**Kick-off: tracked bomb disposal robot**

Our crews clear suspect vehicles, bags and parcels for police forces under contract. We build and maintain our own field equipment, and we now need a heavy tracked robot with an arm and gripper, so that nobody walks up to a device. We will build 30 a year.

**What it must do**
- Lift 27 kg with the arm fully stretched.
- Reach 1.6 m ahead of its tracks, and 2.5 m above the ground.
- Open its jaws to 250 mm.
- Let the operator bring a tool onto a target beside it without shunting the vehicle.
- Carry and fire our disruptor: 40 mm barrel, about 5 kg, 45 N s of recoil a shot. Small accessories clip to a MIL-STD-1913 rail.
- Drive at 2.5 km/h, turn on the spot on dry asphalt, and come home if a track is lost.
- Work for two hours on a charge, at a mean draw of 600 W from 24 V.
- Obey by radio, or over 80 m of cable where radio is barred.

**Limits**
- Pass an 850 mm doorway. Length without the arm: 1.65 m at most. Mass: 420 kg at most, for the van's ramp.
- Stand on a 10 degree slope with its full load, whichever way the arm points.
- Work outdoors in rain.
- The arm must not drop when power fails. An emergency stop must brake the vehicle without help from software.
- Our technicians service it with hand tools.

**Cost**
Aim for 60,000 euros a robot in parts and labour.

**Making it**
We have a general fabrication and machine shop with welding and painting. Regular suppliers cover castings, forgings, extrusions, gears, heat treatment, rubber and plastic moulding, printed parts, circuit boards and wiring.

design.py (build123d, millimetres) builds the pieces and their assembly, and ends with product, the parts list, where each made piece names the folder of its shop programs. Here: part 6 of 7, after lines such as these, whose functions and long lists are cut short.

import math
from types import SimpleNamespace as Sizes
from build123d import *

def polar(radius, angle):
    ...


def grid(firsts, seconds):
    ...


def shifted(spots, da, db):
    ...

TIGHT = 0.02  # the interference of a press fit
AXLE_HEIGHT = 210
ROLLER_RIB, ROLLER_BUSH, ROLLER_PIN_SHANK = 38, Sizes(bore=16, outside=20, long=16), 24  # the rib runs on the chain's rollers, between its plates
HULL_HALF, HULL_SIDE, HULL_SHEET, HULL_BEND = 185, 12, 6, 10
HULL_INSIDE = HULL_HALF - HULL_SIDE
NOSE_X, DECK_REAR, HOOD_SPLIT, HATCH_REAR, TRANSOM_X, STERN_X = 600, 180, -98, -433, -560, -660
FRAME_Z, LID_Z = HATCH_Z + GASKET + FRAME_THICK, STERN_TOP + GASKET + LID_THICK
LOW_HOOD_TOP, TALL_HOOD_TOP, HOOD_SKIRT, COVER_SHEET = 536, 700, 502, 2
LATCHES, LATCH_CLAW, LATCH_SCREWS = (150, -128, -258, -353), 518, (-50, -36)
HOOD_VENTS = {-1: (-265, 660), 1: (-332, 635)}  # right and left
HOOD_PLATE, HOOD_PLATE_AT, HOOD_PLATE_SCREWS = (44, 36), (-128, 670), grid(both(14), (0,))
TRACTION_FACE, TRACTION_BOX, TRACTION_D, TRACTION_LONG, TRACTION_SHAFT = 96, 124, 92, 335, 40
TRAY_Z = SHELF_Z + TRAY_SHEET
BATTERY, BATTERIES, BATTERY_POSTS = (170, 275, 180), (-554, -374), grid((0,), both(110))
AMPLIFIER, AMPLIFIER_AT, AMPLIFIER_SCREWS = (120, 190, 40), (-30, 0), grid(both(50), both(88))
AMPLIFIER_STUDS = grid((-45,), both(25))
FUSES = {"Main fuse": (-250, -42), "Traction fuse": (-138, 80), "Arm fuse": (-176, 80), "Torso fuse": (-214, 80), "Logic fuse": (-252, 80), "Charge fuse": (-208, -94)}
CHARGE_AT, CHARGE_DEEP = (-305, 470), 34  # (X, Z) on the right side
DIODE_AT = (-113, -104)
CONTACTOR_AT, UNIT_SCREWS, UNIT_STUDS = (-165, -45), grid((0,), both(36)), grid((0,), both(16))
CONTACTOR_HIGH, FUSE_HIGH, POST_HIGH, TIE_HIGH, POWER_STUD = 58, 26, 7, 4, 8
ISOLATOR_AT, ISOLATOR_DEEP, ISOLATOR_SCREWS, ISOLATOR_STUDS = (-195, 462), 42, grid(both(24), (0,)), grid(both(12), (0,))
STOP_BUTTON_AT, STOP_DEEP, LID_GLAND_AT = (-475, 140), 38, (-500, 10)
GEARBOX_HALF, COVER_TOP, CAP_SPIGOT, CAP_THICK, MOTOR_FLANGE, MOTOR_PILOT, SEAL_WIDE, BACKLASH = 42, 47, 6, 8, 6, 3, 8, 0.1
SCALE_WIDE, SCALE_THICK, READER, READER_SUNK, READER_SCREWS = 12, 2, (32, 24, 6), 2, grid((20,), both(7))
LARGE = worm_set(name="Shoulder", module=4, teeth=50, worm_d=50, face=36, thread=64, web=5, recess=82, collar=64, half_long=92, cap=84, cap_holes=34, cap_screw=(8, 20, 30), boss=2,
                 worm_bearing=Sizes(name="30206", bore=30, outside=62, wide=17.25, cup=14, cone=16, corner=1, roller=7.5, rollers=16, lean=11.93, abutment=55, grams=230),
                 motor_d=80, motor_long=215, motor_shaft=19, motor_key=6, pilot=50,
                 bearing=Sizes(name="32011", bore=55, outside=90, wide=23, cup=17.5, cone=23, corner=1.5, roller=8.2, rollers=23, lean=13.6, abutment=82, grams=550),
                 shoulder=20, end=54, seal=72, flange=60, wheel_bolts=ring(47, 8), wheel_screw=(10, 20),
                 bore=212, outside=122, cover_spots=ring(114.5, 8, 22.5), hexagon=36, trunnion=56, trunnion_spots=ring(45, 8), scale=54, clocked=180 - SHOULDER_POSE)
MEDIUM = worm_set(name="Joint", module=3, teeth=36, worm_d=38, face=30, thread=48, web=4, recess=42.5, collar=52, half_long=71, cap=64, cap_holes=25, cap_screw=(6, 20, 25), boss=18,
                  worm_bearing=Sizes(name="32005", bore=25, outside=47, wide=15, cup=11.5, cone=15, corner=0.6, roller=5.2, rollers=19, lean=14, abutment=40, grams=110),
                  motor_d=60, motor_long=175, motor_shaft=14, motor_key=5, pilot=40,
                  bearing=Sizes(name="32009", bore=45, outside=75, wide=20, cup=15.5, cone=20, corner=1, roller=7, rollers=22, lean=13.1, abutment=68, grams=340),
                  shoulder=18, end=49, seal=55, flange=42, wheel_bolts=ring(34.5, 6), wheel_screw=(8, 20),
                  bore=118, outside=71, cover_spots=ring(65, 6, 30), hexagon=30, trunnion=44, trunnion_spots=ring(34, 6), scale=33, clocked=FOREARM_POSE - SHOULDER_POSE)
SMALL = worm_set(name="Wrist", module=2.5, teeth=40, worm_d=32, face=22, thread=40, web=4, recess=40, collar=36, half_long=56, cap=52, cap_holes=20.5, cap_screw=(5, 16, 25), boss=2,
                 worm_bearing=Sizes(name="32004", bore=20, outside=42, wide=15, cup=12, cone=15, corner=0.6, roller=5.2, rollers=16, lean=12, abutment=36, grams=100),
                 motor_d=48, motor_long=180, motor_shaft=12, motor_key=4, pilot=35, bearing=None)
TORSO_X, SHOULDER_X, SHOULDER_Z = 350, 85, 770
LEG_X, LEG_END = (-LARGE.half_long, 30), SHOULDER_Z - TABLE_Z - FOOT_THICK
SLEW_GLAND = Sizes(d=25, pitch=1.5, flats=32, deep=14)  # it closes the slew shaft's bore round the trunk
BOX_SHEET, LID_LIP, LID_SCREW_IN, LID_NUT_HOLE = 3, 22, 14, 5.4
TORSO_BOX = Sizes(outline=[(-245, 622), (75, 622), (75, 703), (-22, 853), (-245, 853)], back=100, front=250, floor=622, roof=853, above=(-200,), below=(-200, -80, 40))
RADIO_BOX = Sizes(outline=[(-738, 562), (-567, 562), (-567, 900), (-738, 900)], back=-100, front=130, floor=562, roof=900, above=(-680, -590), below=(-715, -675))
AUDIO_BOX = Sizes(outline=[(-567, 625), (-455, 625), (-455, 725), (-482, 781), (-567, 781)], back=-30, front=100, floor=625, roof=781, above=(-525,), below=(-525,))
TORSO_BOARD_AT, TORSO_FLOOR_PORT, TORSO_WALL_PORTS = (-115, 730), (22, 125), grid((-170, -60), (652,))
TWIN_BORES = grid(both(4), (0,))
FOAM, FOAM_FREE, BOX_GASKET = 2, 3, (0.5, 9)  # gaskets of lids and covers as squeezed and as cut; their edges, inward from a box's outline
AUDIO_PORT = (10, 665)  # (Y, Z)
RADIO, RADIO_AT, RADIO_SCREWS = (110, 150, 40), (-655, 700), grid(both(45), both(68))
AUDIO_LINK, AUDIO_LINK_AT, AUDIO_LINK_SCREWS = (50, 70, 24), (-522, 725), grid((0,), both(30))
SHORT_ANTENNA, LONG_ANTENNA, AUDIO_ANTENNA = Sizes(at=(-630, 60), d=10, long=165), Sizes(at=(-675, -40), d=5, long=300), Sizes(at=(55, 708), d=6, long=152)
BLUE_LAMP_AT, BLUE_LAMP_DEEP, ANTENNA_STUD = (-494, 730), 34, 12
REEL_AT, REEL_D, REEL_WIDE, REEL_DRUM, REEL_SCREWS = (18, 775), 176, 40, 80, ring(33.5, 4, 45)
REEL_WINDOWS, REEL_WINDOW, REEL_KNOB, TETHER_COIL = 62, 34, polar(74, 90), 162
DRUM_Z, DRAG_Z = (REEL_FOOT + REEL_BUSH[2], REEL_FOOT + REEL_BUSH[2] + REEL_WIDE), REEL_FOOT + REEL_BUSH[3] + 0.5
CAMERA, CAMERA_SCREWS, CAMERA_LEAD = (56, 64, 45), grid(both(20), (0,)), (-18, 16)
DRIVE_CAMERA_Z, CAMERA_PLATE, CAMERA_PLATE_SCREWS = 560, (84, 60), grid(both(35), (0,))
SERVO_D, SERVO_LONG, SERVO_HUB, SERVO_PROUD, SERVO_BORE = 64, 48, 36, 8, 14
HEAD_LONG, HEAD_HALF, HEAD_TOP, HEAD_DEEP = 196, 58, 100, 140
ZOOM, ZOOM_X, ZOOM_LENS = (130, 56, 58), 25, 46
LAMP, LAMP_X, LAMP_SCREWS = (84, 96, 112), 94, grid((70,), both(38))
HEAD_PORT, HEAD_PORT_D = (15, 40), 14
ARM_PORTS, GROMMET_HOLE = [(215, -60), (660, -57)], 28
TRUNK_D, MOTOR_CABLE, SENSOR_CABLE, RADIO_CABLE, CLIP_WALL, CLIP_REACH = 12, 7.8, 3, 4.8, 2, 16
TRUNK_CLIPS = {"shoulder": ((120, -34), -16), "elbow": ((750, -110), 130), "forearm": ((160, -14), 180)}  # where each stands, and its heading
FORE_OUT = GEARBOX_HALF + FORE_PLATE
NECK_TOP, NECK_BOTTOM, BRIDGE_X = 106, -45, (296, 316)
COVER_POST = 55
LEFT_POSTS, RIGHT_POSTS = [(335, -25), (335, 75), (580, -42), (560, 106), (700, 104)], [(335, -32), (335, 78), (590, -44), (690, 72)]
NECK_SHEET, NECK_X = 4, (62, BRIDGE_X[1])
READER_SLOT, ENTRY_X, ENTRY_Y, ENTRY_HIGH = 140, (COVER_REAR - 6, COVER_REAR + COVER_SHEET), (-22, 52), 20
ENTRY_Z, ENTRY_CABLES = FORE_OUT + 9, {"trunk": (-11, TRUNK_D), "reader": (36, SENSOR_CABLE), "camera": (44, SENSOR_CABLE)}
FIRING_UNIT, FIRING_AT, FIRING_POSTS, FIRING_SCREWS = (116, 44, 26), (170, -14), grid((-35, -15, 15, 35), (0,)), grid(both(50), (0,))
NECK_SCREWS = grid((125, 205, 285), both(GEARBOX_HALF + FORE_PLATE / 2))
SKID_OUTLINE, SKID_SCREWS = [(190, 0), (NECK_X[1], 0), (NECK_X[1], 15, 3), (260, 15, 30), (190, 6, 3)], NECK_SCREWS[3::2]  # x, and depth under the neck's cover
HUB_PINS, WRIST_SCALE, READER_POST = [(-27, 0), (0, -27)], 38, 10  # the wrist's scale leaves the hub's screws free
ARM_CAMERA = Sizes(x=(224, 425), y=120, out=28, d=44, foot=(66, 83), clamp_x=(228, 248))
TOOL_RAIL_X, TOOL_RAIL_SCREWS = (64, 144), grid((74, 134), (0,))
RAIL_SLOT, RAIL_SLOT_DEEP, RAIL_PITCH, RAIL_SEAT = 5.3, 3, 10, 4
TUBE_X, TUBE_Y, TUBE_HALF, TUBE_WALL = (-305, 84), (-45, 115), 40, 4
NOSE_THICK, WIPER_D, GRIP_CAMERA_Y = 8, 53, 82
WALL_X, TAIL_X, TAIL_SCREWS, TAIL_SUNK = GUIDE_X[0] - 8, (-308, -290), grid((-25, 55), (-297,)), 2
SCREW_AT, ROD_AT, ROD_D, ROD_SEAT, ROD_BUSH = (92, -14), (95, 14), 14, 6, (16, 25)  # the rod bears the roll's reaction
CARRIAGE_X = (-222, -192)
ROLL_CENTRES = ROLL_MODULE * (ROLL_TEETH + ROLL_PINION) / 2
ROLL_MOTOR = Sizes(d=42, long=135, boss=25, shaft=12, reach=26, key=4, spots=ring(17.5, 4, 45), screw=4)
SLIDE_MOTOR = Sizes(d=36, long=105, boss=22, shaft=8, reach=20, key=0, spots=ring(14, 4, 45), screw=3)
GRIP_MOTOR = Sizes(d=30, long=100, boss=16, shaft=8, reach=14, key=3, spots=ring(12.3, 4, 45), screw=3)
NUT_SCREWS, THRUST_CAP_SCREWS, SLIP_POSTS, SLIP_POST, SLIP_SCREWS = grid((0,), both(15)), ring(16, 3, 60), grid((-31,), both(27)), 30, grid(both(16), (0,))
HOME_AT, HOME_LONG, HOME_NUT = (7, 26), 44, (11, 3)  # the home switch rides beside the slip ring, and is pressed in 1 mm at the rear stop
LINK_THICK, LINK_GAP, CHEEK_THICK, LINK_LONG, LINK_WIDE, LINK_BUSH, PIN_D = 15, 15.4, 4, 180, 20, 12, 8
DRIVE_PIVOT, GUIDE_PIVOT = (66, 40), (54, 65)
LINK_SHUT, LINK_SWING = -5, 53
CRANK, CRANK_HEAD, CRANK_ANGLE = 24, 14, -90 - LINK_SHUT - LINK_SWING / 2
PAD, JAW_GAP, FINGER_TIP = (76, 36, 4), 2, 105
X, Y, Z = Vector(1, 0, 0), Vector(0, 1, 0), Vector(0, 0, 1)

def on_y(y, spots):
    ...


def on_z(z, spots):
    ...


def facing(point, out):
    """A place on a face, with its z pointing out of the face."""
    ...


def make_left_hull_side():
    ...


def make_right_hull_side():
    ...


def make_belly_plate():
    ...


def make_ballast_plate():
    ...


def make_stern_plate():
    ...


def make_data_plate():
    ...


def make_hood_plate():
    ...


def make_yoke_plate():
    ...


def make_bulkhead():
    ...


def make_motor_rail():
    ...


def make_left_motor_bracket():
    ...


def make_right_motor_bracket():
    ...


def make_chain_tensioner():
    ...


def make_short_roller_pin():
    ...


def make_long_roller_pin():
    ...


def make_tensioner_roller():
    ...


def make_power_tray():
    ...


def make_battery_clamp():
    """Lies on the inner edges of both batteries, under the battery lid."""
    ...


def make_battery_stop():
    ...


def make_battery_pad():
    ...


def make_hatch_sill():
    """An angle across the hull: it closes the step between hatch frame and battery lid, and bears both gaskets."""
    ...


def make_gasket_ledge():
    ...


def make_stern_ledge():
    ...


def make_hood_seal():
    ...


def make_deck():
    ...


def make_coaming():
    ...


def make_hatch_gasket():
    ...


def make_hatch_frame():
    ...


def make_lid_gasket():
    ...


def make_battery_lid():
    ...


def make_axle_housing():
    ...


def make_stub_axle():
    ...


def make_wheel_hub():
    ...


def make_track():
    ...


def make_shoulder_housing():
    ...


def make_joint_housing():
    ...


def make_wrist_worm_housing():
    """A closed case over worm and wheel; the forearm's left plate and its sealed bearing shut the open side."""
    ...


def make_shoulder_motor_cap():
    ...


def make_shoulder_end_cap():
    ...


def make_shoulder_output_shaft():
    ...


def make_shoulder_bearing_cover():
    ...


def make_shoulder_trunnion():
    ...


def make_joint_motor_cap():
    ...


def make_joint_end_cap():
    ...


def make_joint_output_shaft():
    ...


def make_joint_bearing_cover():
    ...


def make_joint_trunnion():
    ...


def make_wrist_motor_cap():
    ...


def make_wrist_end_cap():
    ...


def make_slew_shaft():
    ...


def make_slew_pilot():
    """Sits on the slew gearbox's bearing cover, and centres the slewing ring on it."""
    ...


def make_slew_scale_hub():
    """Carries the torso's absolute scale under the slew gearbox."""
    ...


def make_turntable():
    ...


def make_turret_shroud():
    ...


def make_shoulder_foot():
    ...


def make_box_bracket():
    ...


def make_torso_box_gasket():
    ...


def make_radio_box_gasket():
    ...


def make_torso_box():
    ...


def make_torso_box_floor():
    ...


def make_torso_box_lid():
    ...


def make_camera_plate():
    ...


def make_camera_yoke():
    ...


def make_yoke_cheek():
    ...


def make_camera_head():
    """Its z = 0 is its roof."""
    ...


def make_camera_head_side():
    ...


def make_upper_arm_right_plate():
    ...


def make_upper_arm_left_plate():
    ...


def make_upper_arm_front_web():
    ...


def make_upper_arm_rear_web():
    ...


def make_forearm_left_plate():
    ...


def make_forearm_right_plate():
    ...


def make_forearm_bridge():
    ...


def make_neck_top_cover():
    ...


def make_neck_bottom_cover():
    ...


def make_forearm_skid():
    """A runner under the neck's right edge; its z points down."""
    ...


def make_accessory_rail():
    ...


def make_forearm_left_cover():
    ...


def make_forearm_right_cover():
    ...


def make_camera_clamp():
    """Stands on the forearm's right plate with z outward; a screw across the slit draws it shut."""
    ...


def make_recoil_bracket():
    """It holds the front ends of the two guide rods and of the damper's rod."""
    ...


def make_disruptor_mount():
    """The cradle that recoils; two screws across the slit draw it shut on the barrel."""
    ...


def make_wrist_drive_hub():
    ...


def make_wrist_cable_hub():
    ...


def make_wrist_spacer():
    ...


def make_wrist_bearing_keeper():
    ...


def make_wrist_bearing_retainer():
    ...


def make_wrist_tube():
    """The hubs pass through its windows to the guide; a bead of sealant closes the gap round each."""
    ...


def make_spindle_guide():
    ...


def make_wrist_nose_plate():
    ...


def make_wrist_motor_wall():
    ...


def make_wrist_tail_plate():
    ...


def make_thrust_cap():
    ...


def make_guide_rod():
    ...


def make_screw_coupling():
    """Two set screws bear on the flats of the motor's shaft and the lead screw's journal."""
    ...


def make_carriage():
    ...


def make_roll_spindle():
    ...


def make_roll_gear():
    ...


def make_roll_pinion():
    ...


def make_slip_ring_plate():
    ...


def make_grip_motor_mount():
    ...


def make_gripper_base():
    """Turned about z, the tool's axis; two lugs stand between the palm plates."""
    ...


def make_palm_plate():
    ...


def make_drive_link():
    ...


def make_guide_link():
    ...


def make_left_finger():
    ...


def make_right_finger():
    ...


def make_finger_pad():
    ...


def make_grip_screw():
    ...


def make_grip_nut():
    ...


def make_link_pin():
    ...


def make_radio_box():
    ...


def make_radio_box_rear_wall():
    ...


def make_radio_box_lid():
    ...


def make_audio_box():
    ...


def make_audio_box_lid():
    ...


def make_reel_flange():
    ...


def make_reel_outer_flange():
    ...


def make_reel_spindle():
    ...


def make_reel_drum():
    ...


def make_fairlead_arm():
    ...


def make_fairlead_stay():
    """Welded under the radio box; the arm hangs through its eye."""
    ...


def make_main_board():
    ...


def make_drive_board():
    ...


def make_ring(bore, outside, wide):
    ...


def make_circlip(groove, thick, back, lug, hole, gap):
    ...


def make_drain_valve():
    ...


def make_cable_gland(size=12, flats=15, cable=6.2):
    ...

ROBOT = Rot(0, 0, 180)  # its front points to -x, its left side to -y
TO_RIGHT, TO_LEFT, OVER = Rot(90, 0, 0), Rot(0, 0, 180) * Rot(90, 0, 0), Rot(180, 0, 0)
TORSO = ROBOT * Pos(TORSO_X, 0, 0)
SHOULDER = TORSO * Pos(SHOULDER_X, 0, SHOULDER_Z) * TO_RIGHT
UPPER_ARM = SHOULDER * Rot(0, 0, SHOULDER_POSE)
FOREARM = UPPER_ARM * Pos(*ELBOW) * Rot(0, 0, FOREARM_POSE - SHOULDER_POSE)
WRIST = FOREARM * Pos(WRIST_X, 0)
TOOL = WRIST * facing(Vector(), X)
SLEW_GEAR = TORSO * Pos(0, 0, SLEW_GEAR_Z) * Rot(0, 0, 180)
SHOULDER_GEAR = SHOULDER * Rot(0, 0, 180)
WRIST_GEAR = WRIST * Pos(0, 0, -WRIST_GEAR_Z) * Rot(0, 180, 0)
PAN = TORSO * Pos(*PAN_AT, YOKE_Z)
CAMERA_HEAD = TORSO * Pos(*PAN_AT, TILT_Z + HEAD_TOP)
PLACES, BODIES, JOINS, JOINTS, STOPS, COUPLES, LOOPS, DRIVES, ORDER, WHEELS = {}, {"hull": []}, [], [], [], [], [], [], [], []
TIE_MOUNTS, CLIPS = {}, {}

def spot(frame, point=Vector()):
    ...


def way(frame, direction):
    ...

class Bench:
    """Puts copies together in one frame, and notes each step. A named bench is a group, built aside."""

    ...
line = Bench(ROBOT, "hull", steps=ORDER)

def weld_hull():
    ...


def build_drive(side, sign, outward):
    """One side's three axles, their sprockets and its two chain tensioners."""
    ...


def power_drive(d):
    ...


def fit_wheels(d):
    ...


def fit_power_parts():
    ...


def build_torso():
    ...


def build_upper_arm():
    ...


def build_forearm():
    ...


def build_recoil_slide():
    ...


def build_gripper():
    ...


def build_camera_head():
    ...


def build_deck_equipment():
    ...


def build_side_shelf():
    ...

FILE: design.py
def close_covers():
    arm = line.at(FOREARM, "forearm")
    top, bottom = arm.within(Pos(0, NECK_TOP, 0) * Rot(-90, 0, 0)), arm.within(Pos(0, NECK_BOTTOM, 0) * Rot(90, 0, 0))
    for bench, piece in ((top, "Neck top cover"), (bottom, "Neck bottom cover")):
        bench.put(piece, travel=20)
        bench.screws("Button", 4, 12, on_z(NECK_SHEET, [s for s in NECK_SCREWS if bench is top or s not in SKID_SCREWS]), Z)
    bottom.put("Forearm skid", Pos(0, 0, NECK_SHEET))
    bottom.screws("Button", 4, 16, on_z(2 * NECK_SHEET, SKID_SCREWS), Z)
    top.put("Accessory rail", Pos(0, 0, NECK_SHEET))
    top.screws("Cap", 4, 8, on_z(NECK_SHEET + RAIL_SEAT, TOOL_RAIL_SCREWS), Z)
    for side, out, posts in (("left", -Z, LEFT_POSTS), ("right", Z, RIGHT_POSTS)):
        face = out.Z * (FORE_OUT + COVER_POST + COVER_SHEET)
        arm.put_all("Cover standoff", [facing(p, out) for p in on_z(out.Z * FORE_OUT, posts)], out, 15)
        arm.put(f"Forearm {side} gasket", Pos(0, 0, min(out.Z * FORE_OUT, out.Z * (FORE_OUT + FOAM_FREE))), out, 70, join=("glue", f"Forearm {side} plate-1"))
        arm.put(f"Forearm {side} cover", Pos(0, 0, face), out, 70)
        arm.screws("Button", 5, 10, on_z(face, posts), out)
    line.at(TORSO, "torso").close_box("Torso box lid", TORSO_BOX, "Torso box gasket")
    front = Bench(ROBOT * Pos(BLUE_LAMP_AT[0], AUDIO_BOX.front, BLUE_LAMP_AT[1]) * TO_LEFT, "hull", "audio box lid")
    front.at(ROBOT).put("Audio box lid", Pos(0, AUDIO_BOX.front, 0) * TO_RIGHT)
    front.put("Blue lamp")
    front.put("Panel nut", Pos(0, 0, -COVER_SHEET) * OVER, -Z)
    line.put_group(front, Y, 80)
    line.lid_screws(AUDIO_BOX)
    line.close_box("Radio box lid", RADIO_BOX, "Radio box gasket")
    line.put("Low hood", Pos(0, 0, LOW_HOOD_TOP), path=[Z * 20, X * -60, Y * -400])
    tall = Bench(ROBOT, "hull", "electronics hood")
    tall.put("Hood lip", Pos(HOOD_SPLIT, 0, LOW_HOOD_TOP), X, join=("weld", tall.put("Electronics hood", Pos(0, 0, TALL_HOOD_TOP))))
    for side, at in HOOD_VENTS.items():
        tall.vent(at, side * (HULL_HALF + 0.5 + COVER_SHEET), COVER_SHEET)
    plate = tall.within(facing(on_y(HULL_HALF + 0.5 + COVER_SHEET, [HOOD_PLATE_AT])[0], Y))
    plate.put_all("Lid nut", [facing(p, -Z) for p in on_z(-COVER_SHEET, HOOD_PLATE_SCREWS)], path=[Z * -20, Y * 200], join=("press", "Electronics hood-1"))
    plate.put("Hood plate")
    plate.screws("Button", 4, 8, on_z(COVER_SHEET, HOOD_PLATE_SCREWS), Z)
    line.put_group(tall, travel=100)
    for sign, outward in ((1, TO_LEFT), (-1, TO_RIGHT)):
        line.put_all("Hood latch", [Pos(x, sign * HULL_HALF, LATCH_CLAW) * outward for x in LATCHES], Y * sign, 15)
        line.screws("Button", 4, 10, on_y(sign * (HULL_HALF + 0.5 + COVER_SHEET), grid(LATCHES, [LATCH_CLAW + z for z in LATCH_SCREWS])), Y * sign)


DRIVE_CAMERA = TORSO * facing(Vector(SHOULDER_X - LEG_X[0] + BOX_SHEET, 0, DRIVE_CAMERA_Z), X)
GRIP_CAMERA = TOOL * Pos(GRIP_CAMERA_Y, 0, TUBE_X[1] + NOSE_THICK) * Rot(0, 0, -90)
WRIST_READER = WRIST * Rot(0, 0, 90) * Pos(WRIST_SCALE, 0, FORE_OUT + READER_POST)
AUDIO_ANTENNA_PLACE = facing(Vector(AUDIO_BOX.outline[1][0], *AUDIO_ANTENNA.at), X)
REEL = ROBOT * facing(Vector(RADIO_BOX.outline[0][0], *REEL_AT), -X)
REEL_RING = REEL * Pos(0, 0, DRUM_Z[1] - 2) * OVER
SLIP_X = CARRIAGE_X[0] - SLIP_POST - BOX_SHEET
GRIP_TRAVEL = round(2 * polar(CRANK, LINK_SWING / 2)[1], 1)

weld_hull()
SIDES = [build_drive("left", 1, TO_LEFT), build_drive("right", -1, TO_RIGHT)]
for drive_side in SIDES:
    power_drive(drive_side)
fit_power_parts()
for drive_side in SIDES:
    fit_wheels(drive_side)
build_torso()
build_upper_arm()
build_camera_head()
build_forearm()
build_recoil_slide()
build_gripper()
build_deck_equipment()
close_covers()
build_side_shelf()
GRIP_POINT = Vector(DRIVE_PIVOT[0] + LINK_LONG + FINGER_TIP - PAD[0] / 2, JAW_GAP / 2, 0)


def from_the_hull_out(joints, body="hull"):
    return [j for joint in joints if joint["on"] == body for j in (joint, *from_the_hull_out(joints, joint["moves"]))]


# ---------------------------------------------------------------- wiring

def two_rows(*columns):
    """The nets of a Mini-Fit or Micro-Fit housing, pin by pin."""
    return [column[row] for row in (0, 1) for column in columns]


def pair(channel, kind):
    return f"{channel}_{kind}1", f"{channel}_{kind}2"


def motor_pins(c):
    return two_rows([f"{c}_M1"] * 2, ("VAUX", f"{c}_BRAKE"), ("+5V", "GND"), pair(c, "ENC"), [f"{c}_M2"] * 2)


def reader_pins(c):
    return ["+5V", "GND", f"{c}_ANGLE"]


FEED_PINS, STOP_PINS = two_rows(("VMOT", "GND"), ("VMOT", "GND"), ("LOGIC", "GND")), two_rows(("STOP", "COIL"), ("BRAKE_FEED", "BRAKES"))
POWER_PINS, BUS_PINS = two_rows(*[("VMOT", "GND")] * 2), two_rows(("+24V", "GND"), ("CANH", "CANL"), ("VIDEO_P", "VIDEO_N"))
TRAY_PINS = two_rows(("TRAY", "GND"), ("CANH", "CANL"), ("COIL", "CONTACTOR"), ("COIL", "BRAKES"))
RADIO_PINS = two_rows(("+12V", "GND"), ("VIDEO", "GND"), ("TXD", "RXD"), ("+12V", "GND"), ("+12V", "BEACON"))
CAMERA_PINS = two_rows(("+12V", "GND"), ("CAM1", "GND"))
HEAD_PINS = two_rows(("CAM3", "GND"), ("CANH", "CANL"), ("VAUX", "GND"), ("+12V", "GND"), ("+12V", "LAMP"), ("ZOOM_A", "ZOOM_B"))
TOOL_PINS = two_rows(("CAM2", "GND"), ("+12V", "GND"), pair("C", "M"), pair("C", "ENC"), ("+5V", "GND"), ("VAUX", "D_BRAKE"), pair("D", "M"), pair("D", "ENC"), ("C_HOME", "GND"),
                     pair("E", "M"), pair("E", "ENC"), ("+5V", "GND"))

# Supply rails
#   Battery, 24 V 184 A with every drive at its rating: two 12 V batteries in series, main fuse 200 A, isolator. The charge socket joins it ahead of the isolator, through a fuse of 15 A.
#   Traction, 24 V 132 A: contactor, traction fuse 150 A, amplifier; each traction motor with its brake and encoder has a lead to the amplifier.
#   VMOT of the arm, 24 V 39 A: contactor, arm fuse 40 A, lower trunk, torso drive board, upper trunk (23 A), forearm drive board.
#   VMOT of the main board, 24 V 9.5 A with the traction brakes: contactor, torso fuse 15 A. VAUX is VMOT behind a board's own fuse of 2.5 A or less.
#   +24V, 3 A, unswitched: logic fuse 5 A, main board, both trunks. Each board makes its own 12 V 3 A (cameras, lamps, radios), 5 V 1 A (encoders) and 3.3 V.
# Drives and sensors
#   Main board: torso motor, encoder (bridge T, 15 A) and reader T; tilt sensor, radios, blue lamp, CAN to the amplifier, the receiver of the balanced video pair.
#   Torso drive board: shoulder motor, brake, encoder (bridge A, 15 A) and reader A; drive camera; the camera head's two actuators over CAN, its lamp, and its camera with RS-485 for zoom and focus.
#   Forearm drive board: elbow (A) and wrist (B) motors with encoders, readers and brakes; arm camera; firing unit; through the wrist harness
#   extension (C, limited to 3 A) with its home switch, roll (D, 3.3 A) with its brake, grip (E, 1.8 A, over the slip ring) and the grip camera.
#   Extension and grip lock themselves and the roll is braked, so their counts are stored at power-down and hold good. The encoders of extension and roll share one pair of double crimps.
# Stop: the button's first contact feeds the contactor's coil and the amplifier's safe-torque-off input; its second feeds the traction brakes, which so close without software.
#   While the contactor is open, a diode across it returns what the motors give back to the battery. The main board charges the capacitors through a resistor before it closes the contactor.
HARNESSES = []
COLOURS = {"GND": "black", "VMOT": "red", "VAUX": "red", "LOGIC": "orange", "TRAY": "orange", "+24V": "orange", "+12V": "yellow", "+5V": "violet"}
SIGNAL, FINE, SMALL_POWER, BRAKE_POWER = ("AWG26 silicone", 0.1), ("AWG28 PTFE", 0.5), ("AWG24 silicone", 1.3), ("AWG22 silicone", 2)
HULL_BOARD, TORSO_BOARD, FORE_BOARD = "Main board-1", "Drive board-1", "Drive board-2"


def socket(board, number):
    return {"board": board, "ref": f"J{number}", "fitted_in_place": True}


def trunk_plug(board, number):
    """It passes the hollow shafts as it is, so a trunk comes out without a tool."""
    return {"board": board, "ref": f"J{number}", "keyed": "by a label and by length"}


def end_on(copy, frame, at, out, by="lead", row=None):
    return {"on": copy, "by": by, "at": spot(frame, at), "out": way(frame, out), **({"row": way(frame, row)} if row else {})}


def tied(mount, bundle):
    copy, place = TIE_MOUNTS[mount]
    return {"tie": copy, "at": spot(place, Z * (TIE_HIGH + bundle / 2)), "along": way(place, X)}


def taped(copy, frame, at, along):
    return {"by": "tape", "on": copy, "at": spot(frame, at), "along": way(frame, along)}


def in_gland(piece, number):
    place = PLACES[piece][number - 1]
    return {"by": f"{piece}-{number}", "at": spot(place, Z * 6), "along": way(place, Z)}


def in_seal(piece, number=1, bore=(0, 0)):
    place = PLACES[piece][number - 1]
    return {"by": f"{piece}-{number}", "at": spot(place, (*bore, BOX_SHEET / 2)), "along": way(place, Z)}


def in_entry(cable):
    return {"by": "Forearm cable seal-1", "at": spot(FOREARM, (sum(ENTRY_X) / 2, ENTRY_CABLES[cable][0], ENTRY_Z)), "along": way(FOREARM, X)}


def in_clip(name):
    copy, place = CLIPS[name]
    return {"by": copy, "at": spot(place, Z * (TRUNK_D / 2 + CLIP_WALL)), "along": way(place, X)}


def lug(copy, at, out, stacked=0, axis=Z):
    return end_on(copy, ROBOT, at + axis * 4 * stacked, out, f"ring M{POWER_STUD}", axis)


def fuse_lug(fuse, stud, out, stacked=0):
    return lug(f"{fuse} fuse-1", on_z(TRAY_Z + FUSE_HIGH, shifted(UNIT_STUDS, *FUSES[f"{fuse} fuse"]))[stud], out, stacked)


def amplifier_lug(stud, out, stacked=0):
    return lug("Traction amplifier-1", on_z(TRAY_Z + AMPLIFIER[2], shifted(AMPLIFIER_STUDS, *AMPLIFIER_AT))[stud], out, stacked)


def breakout(frame, at, along):
    return {"at": spot(frame, at), "along": way(frame, along)}


def via(frame, *points):
    return [spot(frame, p) for p in points]


def pairs(pins, to, columns, alike=False, start="board"):
    """Both wires of each of these columns of a board's socket; "alike" if the far end has the same pins."""
    wires, half = [], len(pins) // 2
    for column, (size, amps) in columns.items():
        for pin, colour in ((column, "white"), (column + half, "blue")):
            wires.append([pins[pin], f"{start}.{pin + 1}", f"{to}.{pin + 1 if alike else len(wires) + 1}", f"{size} {COLOURS.get(pins[pin], colour)}", amps])
    return wires


def screened(wires, d=3, mm2=0.14):
    """The same connections as the twisted pairs of one screened cable."""
    (start, _), (end, _) = (pin.split(".") for pin in wires[0][1:3])
    cores = [[net, first.split(".")[1], second.split(".")[1], size.split()[-1], amps] for net, first, second, size, amps in wires]
    return [{"kind": f"{len(cores)}x{mm2} screened robot cable", "d": d, "from": start, "to": end, "cores": cores}]


def harness(name, after, ends, runs, wires=(), holds=None, cover=None, **more):
    runs = [{"via": run, "cover": cover} if cover and isinstance(run, list) else run for run in runs]
    HARNESSES.append({"name": name, "after": after, "ends": ends, "holds": holds or {}, "runs": runs, "wires": list(wires), **more})


def motor_lead(name, channel, board, after, motor, amps, route, holds=None, brake=True):
    """One jacket holds four power cores of 1 mm2 and the fine cores of brake and encoder."""
    pins, power, signal = motor_pins(channel), (" 1 mm2", amps / 2), ("", 0.1)
    columns = {0: power, **({1: ("", 0.5)} if brake else {}), 2: signal, 3: signal, 4: power}
    used = [(column + row, colour, *wire) for column, wire in columns.items() for row, colour in ((0, "white"), (len(pins) // 2, "blue"))]
    cores = [[pins[pin], str(pin + 1), str(k + 1), COLOURS.get(pins[pin], colour) + size, load] for k, (pin, colour, size, load) in enumerate(used)]
    harness(f"{name} motor lead", after, {"board": {**board, "keyed": "by a label and by length"}, "motor": end_on(f"{name} gear motor-1", *motor)}, [["motor", *route, "board"]],
            holds=holds, cables=[{"kind": f"{len(cores)}x0.14 hybrid motor cable", "d": MOTOR_CABLE, "from": "board", "to": "motor", "cores": cores}])


def sensor_lead(name, board, pins, sensor, route, holds=None, after=None):
    cores = [[net, str(k + 1), str(k + 1), COLOURS.get(net, "white"), 0.4] for k, net in enumerate(pins)]
    cable = {"kind": f"{len(pins)}x0.14 screened cable", "d": SENSOR_CABLE, "from": "board", "to": "sensor", "cores": cores}
    harness(f"{name} lead", after or board["board"], {"board": {**board, "keyed": "by a label and by length"}, "sensor": sensor}, [["sensor", *route, "board"]], holds=holds, cables=[cable])


def wire_power():
    def pole(out):
        return end_on("Charge socket-1", ROBOT, on_y(CHARGE_DEEP - 6 - HULL_HALF, [CHARGE_AT])[0] + out * 10, out, "screw", Z)

    rear, front = (on_z(TRAY_Z + BATTERY[2] + POST_HIGH, shifted(BATTERY_POSTS, x, 0)) for x in BATTERIES)
    contactor = on_z(TRAY_Z + CONTACTOR_HIGH, shifted(UNIT_STUDS, *CONTACTOR_AT))
    diode, braking = on_z(TRAY_Z + FUSE_HIGH, shifted(UNIT_STUDS, *DIODE_AT)), ("16 mm2 silicone red", 62)
    isolator = on_y(ISOLATOR_DEEP - HULL_INSIDE, shifted(ISOLATOR_STUDS, *ISOLATOR_AT))
    red, black = ("50 mm2 silicone red", 184), ("50 mm2 silicone black", 184)
    for name, net, first, second, size, long, points in (
            ("Battery link", "MIDDLE", lug("Battery-2", rear[1], X), lug("Battery-1", front[1], -X), black, 170, [(-464, 98, 484)]),
            ("Battery plus", "BATTERY", lug("Battery-1", front[0], X), fuse_lug("Main", 0, -Y), red, 295, [(-268, -112, 470), (-250, -126, 370)]),
            ("Isolator feed", "FUSED", fuse_lug("Main", 1, Y), lug("Battery isolator-1", isolator[0], -Z, axis=Y), red, 280, [(-250, 22, 358), (-240, -15, 398), (-215, -70, 400), (-207, -120, 412)]),
            ("Contactor feed", "LIVE", lug("Battery isolator-1", isolator[1], -Z, axis=Y), lug("Contactor-1", contactor[0], -Y), red, 136, [(-175, -118, 375)]),
            ("Traction fuse feed", "SWITCHED", lug("Contactor-1", contactor[1], Y + X / 4), fuse_lug("Traction", 0, -Y - X / 4), (red[0], 132), 85, []),
            ("Amplifier feed", "TRACTION", fuse_lug("Traction", 1, X), amplifier_lug(1, Y), ("35 mm2 silicone red", 132), 98, [(-92, 86, 336)]),
            ("Battery minus", "GND", amplifier_lug(0, -X), lug("Battery-2", rear[0], Y), black, 615, [(-122, -15, 365), (-160, 8, 430), (-240, 10, 478), (-300, -10, 488), (-510, -20, 484)]),
            ("Arm fuse feed", "SWITCHED", lug("Contactor-1", contactor[1], Y - X, 1), fuse_lug("Arm", 0, -Y), ("10 mm2 silicone red", 39), 90, []),
            ("Torso fuse feed", "SWITCHED", lug("Contactor-1", contactor[1], -X, 2), fuse_lug("Torso", 0, -Y), ("6 mm2 silicone red", 9.5), 120, [(-210, -5, 348)]),
            ("Logic fuse feed", "LIVE", lug("Contactor-1", contactor[0], -X, 1), fuse_lug("Logic", 0, X / 2 - Y), ("6 mm2 silicone orange", 3), 160, [(-222, -35, 352)]),
            ("Diode anode", "SWITCHED", fuse_lug("Traction", 0, X - Y, 1), lug("Return diode-1", diode[1], Y + X / 4), braking, 150, []),
            ("Diode cathode", "LIVE", lug("Return diode-1", diode[0], X), lug("Battery isolator-1", isolator[1], X, 1, Y), braking, 265, [(-45, -122, 385)]),
            ("Charge fuse feed", "FUSED", fuse_lug("Main", 1, X, 1), fuse_lug("Charge", 1, Y), ("6 mm2 silicone red", 12), 60, []),
            ("Charge plus", "CHARGE", fuse_lug("Charge", 0, -X), pole(X), ("2.5 mm2 silicone red", 12), 200, [(-236, -128, 345), (-250, -155, 420)]),
            ("Charge minus", "GND", lug("Battery-2", rear[0], -Y, 1), pole(-X), ("2.5 mm2 silicone black", 12), 265, [(-520, -155, 480)])):
        harness(name, "Battery clamp-1", {"a": first, "b": second}, [["a", long, *via(ROBOT, *points), "b"]], [[net, "a.1", "b.1", *size]])
    harness("Main board feed", HULL_BOARD, {"board": socket(HULL_BOARD, 1), "VMOT": fuse_lug("Torso", 1, Y), "LOGIC": fuse_lug("Logic", 1, Y), "GND": amplifier_lug(0, X + Y, 2)},
            [{"via": ["board", 275, *via(ROBOT, (-175, 60, 605), (-131, 80, 540)), "fork"], "cover": "braid"}, ["fork", 180, *via(ROBOT, (-190, 135, 370)), "VMOT"],
             ["fork", 210, *via(ROBOT, (-228, 135, 372)), "LOGIC"], ["fork", 185, *via(ROBOT, (-60, 30, 375)), "GND"]],
            [[net, f"board.{k + 1}", f"{net}.1", f"1.5 mm2 silicone {COLOURS[net]}", 3 if net == "LOGIC" else 4.75] for k, net in enumerate(FEED_PINS)], {"fork": breakout(ROBOT, (-131, 90, 440), Z)})


def wire_hull():
    for number, side, sign in ((1, "Left", 1), (2, "Right", -1)):
        y = sign * (TRACTION_FACE - TRACTION_D / 2 - 1)
        nets = [("M1", "16 mm2 silicone red", 66), ("M2", "16 mm2 silicone black", 66), ("BRAKE1", "AWG22 silicone red", 1), ("BRAKE2", "AWG22 silicone blue", 1)]
        nets += [(net, f"AWG24 silicone {COLOURS.get(net, 'white')}", 0.1) for net in ("+5V", "GND", "ENC1", "ENC2")]
        wires = [[net, f"motor.{k + 1}", f"amplifier.{k + 1}", size, amps] for k, (net, size, amps) in enumerate(nets)]
        harness(f"{side} traction lead", "Traction amplifier-1",
                {"motor": end_on(f"Traction gear motor-{number}", ROBOT, (110, y, AXLE_HEIGHT + TRACTION_D / 2), Z, row=X),
                 "amplifier": end_on("Traction amplifier-1", ROBOT, (AMPLIFIER_AT[0] + AMPLIFIER[0] / 2, y, TRAY_Z + 20), X, "ferrule", Y)},
                [["motor", 115, *via(ROBOT, (95, y, 300)), "amplifier"]], wires[:2], cables=screened(wires[2:], 5, 0.25))
    to_amplifier = pairs(TRAY_PINS, "amplifier", {0: FINE, 1: SIGNAL, 3: BRAKE_POWER})
    harness("Tray control", HULL_BOARD,
            {"board": socket(HULL_BOARD, 4), "amplifier": end_on("Traction amplifier-1", ROBOT, (-75, -62, TRAY_Z + AMPLIFIER[2]), Z, "Micro-Fit 2x3", Y),
             "coil": end_on("Contactor-1", ROBOT, (CONTACTOR_AT[0] + 25, CONTACTOR_AT[1] - 5, TRAY_Z + 20), X, row=Y)},
            [{"via": ["board", 245, *via(ROBOT, (-175, -45, 585), (-131, -52, 530)), "fork"], "cover": "braid"}, ["fork", 120, "amplifier"], ["fork", 150, *via(ROBOT, (-115, -56, 340)), "coil"]],
            pairs(TRAY_PINS, "coil", {2: SMALL_POWER}) + to_amplifier[4:], {"fork": breakout(ROBOT, (-125, -60, 440), Z)}, cables=screened(to_amplifier[:4]))
    motor_lead("Torso", "T", socket(HULL_BOARD, 3), HULL_BOARD, (SLEW_GEAR, motor_end(MEDIUM), X), 7.5,
               [225, *via(ROBOT, (20, -85, 440)), "frame", 350, *via(ROBOT, (-138, -100, 530), (-240, -80, 610), (-312, -28, 590))], {"frame": tied("torso motor lead", MOTOR_CABLE)}, brake=False)
    sensor_lead("Torso reader", socket(HULL_BOARD, 7), reader_pins("T"), reader_end(1),
                [34, "gearbox", 405, *via(TORSO, (-125, 40, 358)), *via(ROBOT, (70, 40, 440)), "frame", 185, *via(ROBOT, (-138, 38, 530), (-180, 25, 570))],
                {"gearbox": taped("Joint housing-1", SLEW_GEAR, (94, -12, -GEARBOX_HALF - 1.6), X - Y), "frame": tied("torso reader lead", SENSOR_CABLE)})
    harness("Stop button lead", HULL_BOARD, {"board": socket(HULL_BOARD, 5), "button": end_on("Stop button-1", ROBOT, (*STOP_BUTTON_AT, LID_Z - STOP_DEEP), -Z, "screw", Y)},
            [["button", 285, *via(ROBOT, (-455, 140, 482), (-410, 135, 484), (-386, 125, 515), (-380, 80, 575)), "board"]], pairs(STOP_PINS, "button", {0: SMALL_POWER, 1: BRAKE_POWER}), cover="twisted")
    modem, audio = RADIO_BOX.back + BOX_SHEET + RADIO[2], AUDIO_BOX.back + BOX_SHEET + AUDIO_LINK[2]
    to_modem = pairs(RADIO_PINS, "modem", {0: ("AWG22 silicone", 1.3), 1: SIGNAL, 2: SIGNAL})
    harness("Radio harness", "@radio boxes",
            {"board": socket(HULL_BOARD, 6), "modem": end_on("Radio modem-1", ROBOT, (-640, modem, AUDIO_PORT[1]), Y, "Micro-Fit 2x3", X) | {"fitted_in_place": True},
             "audio": end_on("Audio link-1", ROBOT, (-535, audio, 715), Y, "JST XH 2", X) | {"fitted_in_place": True},
             "lamp": end_on("Blue lamp-1", ROBOT, (BLUE_LAMP_AT[0], AUDIO_BOX.front - BLUE_LAMP_DEEP, BLUE_LAMP_AT[1]), -Y, "screw", X)},
            [{"via": ["board", 270, *via(ROBOT, (-370, 10, 572), (-382, 10, 518), (-410, 10, 486), (-480, 10, 492)), "lid", 78, "box"], "cover": "sleeve"},
             ["box", 100, *via(ROBOT, (-518, 10, 658)), "wall"], ["wall", 115, *via(ROBOT, (-620, 0, 665)), "modem"],
             ["box", 135, *via(ROBOT, (-522, 34, 695)), "audio"], ["box", 150, *via(ROBOT, (-490, 10, 690), (-492, 25, 725)), "lamp"]],
            to_modem[:2] + pairs(RADIO_PINS, "audio", {3: SMALL_POWER}) + pairs(RADIO_PINS, "lamp", {4: SIGNAL}),
            {"lid": in_gland("Cable gland", 1), "box": in_gland("Cable gland", 2), "wall": in_seal("Radio lead seal")}, "ties", cables=screened(to_modem[2:]))
    for antenna, radio, at, long, points in (("Short antenna", "Radio modem-1", (-630, modem, 745), 215, [(-630, 40, 790)]), ("Long antenna", "Radio modem-1", (-675, modem, 745), 185, [(-675, -5, 790)]),
                                            ("Audio antenna", "Audio link-1", (-515, audio, 735), 95, [(-510, 55, 722)])):
        harness(f"{antenna} lead", "@radio boxes", {"antenna": end_on(f"{antenna}-1", PLACES[antenna][0], Z * -ANTENNA_STUD, -Z), "radio": end_on(radio, ROBOT, at, Y, "SMA") | {"keyed": "by a label"}},
                [["antenna", long, *via(ROBOT, *points), "radio"]], cables=[{"kind": "coax RG316", "d": 2.5, "from": "antenna", "to": "radio", "amps": 0.2}])
    for name, ring, far, route in (
            ("Tether lead", end_on("Slip ring rotor-2", REEL_RING, Z * 18, Z), end_on("Radio modem-1", ROBOT, (-685, modem, 695), Y, "M8 4"), [175, *via(ROBOT, (-705, 18, 768), (-688, 14, 715))]),
            ("Tether tail", end_on("Slip ring stator-2", REEL_RING, (11, 0, -20), X), end_on("Wound tether-1", REEL, (REEL_WINDOWS - 10, 0, DRUM_Z[1]), Z), [51])):
        harness(name, "@radio boxes", {"ring": ring, "far": far}, [["ring", *route, "far"]],
                cables=[{"kind": "2x0.14 cable", "d": 2.4, "from": "ring", "to": "far", "cores": [["LINE1", "1", "1", "white", 0.1], ["LINE2", "2", "2", "blue", 0.1]]}])

def wire_trunks():
    logic, data = pairs(BUS_PINS, "bus", {0: ("AWG22 silicone", 2)}, alike=True), screened(pairs(BUS_PINS, "bus", {1: SIGNAL, 2: SIGNAL}, alike=True))
    harness("Lower trunk", TORSO_BOARD,
            {"board": trunk_plug(HULL_BOARD, 2), "VMOT": fuse_lug("Arm", 1, Y), "GND": amplifier_lug(0, X, 1), "power": trunk_plug(TORSO_BOARD, 1), "bus": trunk_plug(TORSO_BOARD, 10)},
            [["board", 190, *via(ROBOT, (-180, 0, 575), (-138, 0, 530)), "frame"], ["VMOT", 305, *via(ROBOT, (-172, 128, 350), (-170, 60, 460), (-130, 10, 494)), "frame"],
             ["GND", 250, *via(ROBOT, (-42, -25, 370), (-105, -18, 440), (-125, -6, 482)), "frame"],
             ["frame", 375, *via(ROBOT, (70, 0, 448), (195, 0, 418)), "gearbox",
              395, *via(TORSO, (-100, 0, 302), (-58, 0, 282), (-15, 0, 300), (0, 0, 340), (0, 0, 430)), "gland"],
             {"via": ["gland", 190, *via(TORSO, (11, 62, 570)), "box"], "cover": "shrink"},  # lined with adhesive, so that no water creeps along the wires
             ["box", 95, *via(TORSO, (14, 121, 684)), "power"], ["box", 125, *via(TORSO, (22, 118, 696)), "bus"]],
            logic + [[net, f"{net}.1", f"power.{k + 1}", f"AWG12 silicone {COLOURS[net]}", 19.5] for k, net in enumerate(POWER_PINS)],
            {"frame": tied("trunk under the hatch", TRUNK_D), "gearbox": tied("trunk under the torso", TRUNK_D), "gland": in_gland("Slew gland", 1), "box": in_seal("Trunk seal")}, "braid", cables=data)
    harness("Upper trunk", FORE_BOARD, {"feed": trunk_plug(TORSO_BOARD, 2), "board": trunk_plug(TORSO_BOARD, 11), "power": trunk_plug(FORE_BOARD, 1), "bus": trunk_plug(FORE_BOARD, 10)},
            [["feed", 145, *via(TORSO, (-35, 175, 697)), "box"], ["board", 180, *via(TORSO, (-50, 182, 702)), "box"],
             ["box", 455, *via(SHOULDER, (8, 5, -145), (0, 0, -75), (0, 0, 0)), *via(UPPER_ARM, (0, 0, 72), (30, -8, 108), (75, -21, 88)), "shoulder",
              765, *via(UPPER_ARM, (185, -52, 98), (*ARM_PORTS[0], 61), (255, -60, 18), (620, -57, -18), (*ARM_PORTS[1], -61), (690, -66, -98)), "elbow",
              505, *via(UPPER_ARM, (783, -197, -108)), *via(FOREARM, (0, 0, -72), (0, 0, 0), (0, 0, 72), (32, -4, 108), (90, -12, 82)), "forearm", 100, "cover"],
             ["cover", 115, "power"], ["cover", 120, "bus"]],
            logic + pairs(POWER_PINS, "power", dict.fromkeys(range(2), ("AWG12 silicone", 11.5)), alike=True, start="feed"),
            {"box": in_seal("Trunk seal", 2), **{name: in_clip(name) for name in TRUNK_CLIPS}, "cover": in_entry("trunk")}, "braid", cables=data)


def wire_torso():
    (motor_x, port_z), (sensor_x, _) = TORSO_WALL_PORTS
    motor_lead("Shoulder", "A", socket(TORSO_BOARD, 3), TORSO_BOARD, (TORSO, (motor_x, LARGE.motor_d / 2, SHOULDER_Z - LARGE.centres), Y, "lead", X), 15,
               [64, "wall", 108, *via(TORSO, (-155, 152, 640)), "floor", 235, *via(TORSO, (-30, 160, 655), (20, 150, 705), (15, 122, 728))],
               {"wall": in_seal("Motor lead seal"), "floor": tied("shoulder motor lead", MOTOR_CABLE)})
    sensor_lead("Shoulder reader", socket(TORSO_BOARD, 6), reader_pins("A"), reader_end(2),
                [36, "cover", 220, *via(TORSO, (-30, -35, 700), (-45, 20, 697), (sensor_x - 4, 72, port_z + 8)), "wall", 190, *via(TORSO, (-85, 150, 680), (-90, 155, 750))],
                {"cover": taped("Shoulder bearing cover-1", SHOULDER_GEAR, (106, 24, COVER_TOP + 1.6), Y), "wall": in_seal("Sensor lead seal", 1, TWIN_BORES[0])})
    sensor_lead("Drive camera", socket(TORSO_BOARD, 8), CAMERA_PINS, end_on("Camera-1", DRIVE_CAMERA, (CAMERA[0] / 2, 0, 14), X),
                [100, *via(TORSO, (180, 54, 560)), "leg", 295, *via(TORSO, (20, 80, 545), (-45, 70, 580), (sensor_x + 4, 72, port_z - 10)), "wall", 220, *via(TORSO, (-95, 160, 670), (-108, 165, 750))],
                {"leg": taped("Shoulder housing-1", TORSO, (120, GEARBOX_HALF + 1.6, DRIVE_CAMERA_Z), X), "wall": in_seal("Sensor lead seal", 1, TWIN_BORES[1])})
    axis, servo = CAMERA_HEAD * Pos(0, 0, -HEAD_TOP), {1: FINE, 2: ("AWG24 PTFE", 0.7)}
    harness("Camera head harness", "@camera head",
            {"board": socket(TORSO_BOARD, 9), "pan": end_on("Rotary actuator-1", PLACES["Rotary actuator"][0], (0, 22, -SERVO_LONG), -Z, "JST PH 4", X) | {"fitted_in_place": True},
             "tilt": end_on("Rotary actuator-2", PLACES["Rotary actuator"][1], (-22, 0, -SERVO_LONG), -Z, row=Y),
             "camera": end_on("Zoom camera-1", CAMERA_HEAD, (0, 0, -BOX_SHEET - ZOOM[2]), -Z, row=X), "lamp": end_on("Flood lamp-1", CAMERA_HEAD, (LAMP_X - LAMP[0] / 2, HEAD_PORT[1], 22), -X, row=Y)},
            [["board", 72, *via(TORSO, (-148, 160, 785)), "fork"], ["fork", 62, *via(TORSO, (-102, 182, 778)), "pan"], {"via": ["fork", 203, *via(PAN, (-2, 0, -54), (0, 0, 4), (0, 12, 55)), "head"], "cover": "braid"},
             ["head", 70, *via(axis, (-8, 14, 10)), "tilt"], ["head", 60, "camera"], ["head", 190, *via(axis, (10, 36, 25), (*HEAD_PORT, HEAD_TOP)), "lamp"]],
            pairs(HEAD_PINS, "pan", servo) + pairs(HEAD_PINS, "tilt", servo) + pairs(HEAD_PINS, "camera", {0: FINE, 3: ("AWG26 PTFE", 0.5), 5: FINE}) + pairs(HEAD_PINS, "lamp", {4: ("AWG26 PTFE", 0.9)}),
            {"fork": tied("pan actuator", 5), "head": tied("camera head", 5)})


def wire_forearm():
    motor_lead("Elbow", "A", socket(FORE_BOARD, 3), FORE_BOARD, (FOREARM, (232, MEDIUM.centres - MEDIUM.motor_d / 2 + 2, 0), -Y, "lead", X), 10, [195, *via(FOREARM, (250, 12, 12), (274, 9, 48), (305, 13, 74))])
    motor_lead("Wrist", "B", socket(FORE_BOARD, 4), FORE_BOARD, (WRIST_GEAR, motor_end(SMALL), X), 5, [381, *via(FOREARM, (320, 35, -82), (276, 21, -48), (276, 21, 48), (305, 36, 78))])
    sensor_lead("Elbow reader", socket(FORE_BOARD, 6), reader_pins("A"), reader_end(3), [135, *via(FOREARM, (105, 0, 51), (140, 4, 58)), "plate", 70, "cover", 220, *via(FOREARM, (330, 64, 84), (420, 66, 98))],
                {"plate": taped("Forearm right plate-1", FOREARM, (190, 14, FORE_OUT + 1.6), X + Y / 3), "cover": in_entry("reader")})
    sensor_lead("Wrist reader", socket(FORE_BOARD, 7), reader_pins("B"), end_on("Encoder reader-4", WRIST_READER, (8, READER[1] / 2, READER[2] / 2), Y), [150, *via(FOREARM, (600, 55, 78), (548, 66, 98))])
    sensor_lead("Arm camera", socket(FORE_BOARD, 8), CAMERA_PINS, end_on("Arm camera-1", PLACES["Arm camera"][0], Z * ARM_CAMERA.x[0], -Z),
                [160, *via(FOREARM, (190, 100, 78), (195, 58, 64)), "cover", 240, *via(FOREARM, (330, 56, 96), (438, 56, 104))], {"cover": in_entry("camera")}, "Arm camera-1")
    harness("Firing unit lead", FORE_BOARD, {"board": socket(FORE_BOARD, 9), "unit": end_on("Firing unit-1", PLACES["Firing unit"][0], (FIRING_UNIT[0] / 2, 0, FIRING_UNIT[2] / 2), X)},
            [["unit", 400, *via(FOREARM, (270, 0, -10), (283, 15, 48), (305, 24, 90), (400, 36, 102), (490, 48, 103)), "board"]], cables=screened(pairs(HEAD_PINS, "unit", {1: SIGNAL, 2: FINE})))
    motor = ("AWG24 PTFE", 2.2)
    grip = pairs(TOOL_PINS, "ring", {9: ("AWG24 PTFE", 1.5), 10: FINE, 11: FINE})
    harness("Wrist harness", "Guide rod-1",
            {"board": socket(FORE_BOARD, 5) | {"after": FORE_BOARD}, "camera": end_on("Camera-2", GRIP_CAMERA, (*CAMERA_LEAD, 0), -Z, "M8 4"),
             "slide": end_on("Extension gear motor-1", WRIST, (50, SCREW_AT[0], SCREW_AT[1] + SLIDE_MOTOR.d / 2 - 0.5), Z, row=X),
             "roll": end_on("Roll gear motor-1", WRIST, (-160, ROLL_CENTRES, ROLL_MOTOR.d / 2 + 1), Z / 4 - X, row=Y), "ring": end_on("Slip ring stator-1", WRIST, (SLIP_X - 13, 11, 0), Y, row=X),
             "home": end_on("Home switch-1", WRIST, (TAIL_X[1] + HOME_LONG - 1.5, HOME_AT[0] + 4, HOME_AT[1]), Y, row=Z)},
            [["board", 35, "forearm", 145, *via(WRIST, (-28, 2, 92), (0, -4, 66), (0, 2, 38)), "guide"], ["guide", 120, *via(WRIST, (10, 78, 28)), "camera"],
             ["guide", 105, *via(WRIST, (25, 75, 29)), "slide"], ["guide", 75, *via(WRIST, (-8, 60, 30)), "wall"],
             {"via": ["wall", 345, *via(WRIST, (-120, 98, 29), (-243, 101, 29), (-273, 73, 29), (-245, 45, 29.5)), "carriage"], "cover": "braid"},
             {"via": ["carriage", 56, *via(WRIST, (-190, 48, 28)), "roll"], "dressed": True}, {"via": ["carriage", 117, *via(WRIST, (-202, 44, 29), (-197, 38, 28.5), (-203, 32, 28.5), (-242, 32, 27), (-264, 30, 12)), "ring"], "dressed": True},
             {"via": ["carriage", 88, *via(WRIST, (-202, 44, 32.5), (-197, 38, 32.5), (-203, 32, 32.5), (-238, 31, 32), (-246, 24, 28)), "home"], "dressed": True}],
            pairs(TOOL_PINS, "camera", {0: FINE, 1: FINE}) + pairs(TOOL_PINS, "slide", {2: motor, 3: FINE, 4: FINE}) + pairs(TOOL_PINS, "roll", {5: ("AWG26 PTFE", 0.5), 6: ("AWG24 PTFE", 2.9), 7: FINE, 4: FINE})
            + pairs(TOOL_PINS, "home", {8: FINE}) + grip,
            {"forearm": tied("wrist harness", 5) | {"after": FORE_BOARD}, "guide": tied("spindle guide", 4.9), "wall": tied("motor wall", 4.5), "carriage": tied("carriage", 4.5)})
    coil = [(*polar(6.5, 90 * k), SLIP_X + 34 + 5.5 * k) for k in range(33)]  # drawn out, it lets the motor be plugged ahead of the tool flange
    harness("Grip motor lead", "Slip ring rotor-1",
            {"ring": end_on("Slip ring rotor-1", TOOL, Z * (SLIP_X + 18), Z, row=X),
             "motor": end_on("Grip gear motor-1", PLACES["Grip gear motor"][0], Z * -GRIP_MOTOR.long, -Z, "JST PH 6", X) | {"after": "Grip gear motor-1"}},
            [["ring", 380, *via(TOOL, *coil), "motor"]], [[net, f"motor.{k + 1}", *rest] for k, (net, _, *rest) in enumerate(grip)], cover="twisted")


def motor_end(s):
    return s.half_long + CAP_THICK + s.motor_long, s.centres, 0


def reader_end(number):
    return end_on(f"Encoder reader-{number}", PLACES["Encoder reader"][number - 1], (READER[0], 0, READER[2] / 2), X)


wire_power()
wire_hull()
wire_trunks()
wire_torso()
wire_forearm()


def copies(name, piece):
    return [place * piece for place in PLACES[name]]


if __name__ == "__main__":
    assembly = Compound(children=[
        *copies("Belly plate", make_belly_plate()),  # Belly plate
        *copies("Motor rail", make_motor_rail()),  # Motor rail
        *copies("Bulkhead", make_bulkhead()),  # Bulkhead
        *copies("Stern plate", make_stern_plate()),  # Stern plate
        *copies("Right hull side", make_right_hull_side()),  # Right hull side
        *copies("Left hull side", make_left_hull_side()),  # Left hull side
        *copies("Hatch sill", make_hatch_sill()),  # Hatch sill
        *copies("Gasket ledge", make_gasket_ledge()),  # Gasket ledge
        *copies("Stern ledge", make_stern_ledge()),  # Stern ledge
        *copies("Drain valve", make_drain_valve()),  # Drain valve
        *copies("Ballast plate", make_ballast_plate()),  # Ballast plate
        *copies("Data plate", make_data_plate()),  # Data plate
        *copies("Hood plate", make_hood_plate()),  # Hood plate
        *copies("Yoke plate", make_yoke_plate()),  # Yoke plate
        *copies("Forearm skid", make_forearm_skid()),  # Forearm skid
        *copies("Axle housing", make_axle_housing()),  # Axle housing
        *copies("Stub axle", make_stub_axle()),  # Stub axle
        *copies("Tensioner roller", make_tensioner_roller()),  # Tensioner roller
        *copies("Short roller pin", make_short_roller_pin()),  # Short roller pin
        *copies("Long roller pin", make_long_roller_pin()),  # Long roller pin
        *copies("Roller bush", make_ring(ROLLER_BUSH.bore, ROLLER_BUSH.outside + 2 * TIGHT, ROLLER_BUSH.long)),  # Roller bush
        *copies("Roller circlip", make_circlip(15.2, 1, 2.2, 3.7, 1.7, 2.6)),  # Roller circlip
        *copies("Chain tensioner", make_chain_tensioner()),  # Chain tensioner
        *copies("Left motor bracket", make_left_motor_bracket()),  # Left motor bracket
        *copies("Right motor bracket", make_right_motor_bracket()),  # Right motor bracket
        *copies("Power tray", make_power_tray()),  # Power tray
        *copies("Battery stop", make_battery_stop()),  # Battery stop
        *copies("Battery pad", make_battery_pad()),  # Battery pad
        *copies("Battery clamp", make_battery_clamp()),  # Battery clamp
        *copies("Wheel hub", make_wheel_hub()),  # Wheel hub
        *copies("Track", make_track()),  # Track
        *copies("Deck", make_deck()),  # Deck
        *copies("Joint output shaft", make_joint_output_shaft()),  # Joint output shaft
        *copies("Joint housing", make_joint_housing()),  # Joint housing
        *copies("Joint bearing cover", make_joint_bearing_cover()),  # Joint bearing cover
        *copies("Joint end cap", make_joint_end_cap()),  # Joint end cap
        *copies("Joint motor cap", make_joint_motor_cap()),  # Joint motor cap
        *copies("Coaming", make_coaming()),  # Coaming
        *copies("Hatch gasket", make_hatch_gasket()),  # Hatch gasket
        *copies("Hatch frame", make_hatch_frame()),  # Hatch frame
        *copies("Hood seal", make_hood_seal()),  # Hood seal
        *copies("Main board", make_main_board()),  # Main board
        *copies("Turntable", make_turntable()),  # Turntable
        *copies("Slew shaft", make_slew_shaft()),  # Slew shaft
        *copies("Slew gland", make_cable_gland(SLEW_GLAND.d, SLEW_GLAND.flats, TRUNK_D)),  # Slew gland
        *copies("Slew pilot", make_slew_pilot()),  # Slew pilot
        *copies("Slew scale hub", make_slew_scale_hub()),  # Slew scale hub
        *copies("Turret shroud", make_turret_shroud()),  # Turret shroud
        *copies("Box bracket", make_box_bracket()),  # Box bracket
        *copies("Shoulder output shaft", make_shoulder_output_shaft()),  # Shoulder output shaft
        *copies("Shoulder housing", make_shoulder_housing()),  # Shoulder housing
        *copies("Shoulder bearing cover", make_shoulder_bearing_cover()),  # Shoulder bearing cover
        *copies("Shoulder end cap", make_shoulder_end_cap()),  # Shoulder end cap
        *copies("Shoulder motor cap", make_shoulder_motor_cap()),  # Shoulder motor cap
        *copies("Shoulder foot", make_shoulder_foot()),  # Shoulder foot
        *copies("Camera plate", make_camera_plate()),  # Camera plate
        *copies("Upper arm left plate", make_upper_arm_left_plate()),  # Upper arm left plate
        *copies("Upper arm front web", make_upper_arm_front_web()),  # Upper arm front web
        *copies("Upper arm rear web", make_upper_arm_rear_web()),  # Upper arm rear web
        *copies("Upper arm right plate", make_upper_arm_right_plate()),  # Upper arm right plate
        *copies("Shoulder trunnion", make_shoulder_trunnion()),  # Shoulder trunnion
        *copies("Torso box", make_torso_box()),  # Torso box
        *copies("Torso box floor", make_torso_box_floor()),  # Torso box floor
        *copies("Drive board", make_drive_board()),  # Drive board
        *copies("Camera yoke", make_camera_yoke()),  # Camera yoke
        *copies("Yoke cheek", make_yoke_cheek()),  # Yoke cheek
        *copies("Camera head", make_camera_head()),  # Camera head
        *copies("Camera head side", make_camera_head_side()),  # Camera head side
        *copies("Spindle guide", make_spindle_guide()),  # Spindle guide
        *copies("Wrist motor wall", make_wrist_motor_wall()),  # Wrist motor wall
        *copies("Wrist nose plate", make_wrist_nose_plate()),  # Wrist nose plate
        *copies("Roll spindle", make_roll_spindle()),  # Roll spindle
        *copies("Carriage", make_carriage()),  # Carriage
        *copies("Roll pinion", make_roll_pinion()),  # Roll pinion
        *copies("Roll gear", make_roll_gear()),  # Roll gear
        *copies("Slip ring plate", make_slip_ring_plate()),  # Slip ring plate
        *copies("Guide rod", make_guide_rod()),  # Guide rod
        *copies("Screw coupling", make_screw_coupling()),  # Screw coupling
        *copies("Wrist tube", make_wrist_tube()),  # Wrist tube
        *copies("Wrist tail plate", make_wrist_tail_plate()),  # Wrist tail plate
        *copies("Thrust cap", make_thrust_cap()),  # Thrust cap
        *copies("Forearm left plate", make_forearm_left_plate()),  # Forearm left plate
        *copies("Forearm bridge", make_forearm_bridge()),  # Forearm bridge
        *copies("Forearm right plate", make_forearm_right_plate()),  # Forearm right plate
        *copies("Wrist cable hub", make_wrist_cable_hub()),  # Wrist cable hub
        *copies("Wrist drive hub", make_wrist_drive_hub()),  # Wrist drive hub
        *copies("Wrist spacer", make_wrist_spacer()),  # Wrist spacer
        *copies("Wrist bearing keeper", make_wrist_bearing_keeper()),  # Wrist bearing keeper
        *copies("Wrist bearing retainer", make_wrist_bearing_retainer()),  # Wrist bearing retainer
        *copies("Wrist worm housing", make_wrist_worm_housing()),  # Wrist worm housing
        *copies("Wrist end cap", make_wrist_end_cap()),  # Wrist end cap
        *copies("Wrist motor cap", make_wrist_motor_cap()),  # Wrist motor cap
        *copies("Joint trunnion", make_joint_trunnion()),  # Joint trunnion
        *copies("Camera clamp", make_camera_clamp()),  # Camera clamp
        *copies("Disruptor mount", make_disruptor_mount()),  # Disruptor mount
        *copies("Recoil bracket", make_recoil_bracket()),  # Recoil bracket
        *copies("Grip screw", make_grip_screw()),  # Grip screw
        *copies("Grip motor mount", make_grip_motor_mount()),  # Grip motor mount
        *copies("Gripper base", make_gripper_base()),  # Gripper base
        *copies("Grip nut", make_grip_nut()),  # Grip nut
        *copies("Palm plate", make_palm_plate()),  # Palm plate
        *copies("Drive link", make_drive_link()),  # Drive link
        *copies("Guide link", make_guide_link()),  # Guide link
        *copies("Left finger", make_left_finger()),  # Left finger
        *copies("Right finger", make_right_finger()),  # Right finger
        *copies("Finger pad", make_finger_pad()),  # Finger pad
        *copies("Link pin", make_link_pin()),  # Link pin
        *copies("Battery lid", make_battery_lid()),  # Battery lid
        *copies("Lid gasket", make_lid_gasket()),  # Lid gasket
        *copies("Radio box", make_radio_box()),  # Radio box
        *copies("Radio box rear wall", make_radio_box_rear_wall()),  # Radio box rear wall
        *copies("Audio box", make_audio_box()),  # Audio box
        *copies("Fairlead stay", make_fairlead_stay()),  # Fairlead stay
        *copies("Fairlead arm", make_fairlead_arm()),  # Fairlead arm
        *copies("Reel flange", make_reel_flange()),  # Reel flange
        *copies("Reel outer flange", make_reel_outer_flange()),  # Reel outer flange
        *copies("Reel drum", make_reel_drum()),  # Reel drum
        *copies("Reel spindle", make_reel_spindle()),  # Reel spindle
        *copies("Neck top cover", make_neck_top_cover()),  # Neck top cover
        *copies("Neck bottom cover", make_neck_bottom_cover()),  # Neck bottom cover
        *copies("Accessory rail", make_accessory_rail()),  # Accessory rail
        *copies("Forearm left cover", make_forearm_left_cover()),  # Forearm left cover
        *copies("Forearm right cover", make_forearm_right_cover()),  # Forearm right cover
        *copies("Torso box lid", make_torso_box_lid()),  # Torso box lid
        *copies("Audio box lid", make_audio_box_lid()),  # Audio box lid
        *copies("Radio box lid", make_radio_box_lid()),  # Radio box lid
        *copies("Torso box gasket", make_torso_box_gasket()),  # Torso box gasket
        *copies("Radio box gasket", make_radio_box_gasket()),  # Radio box gasket
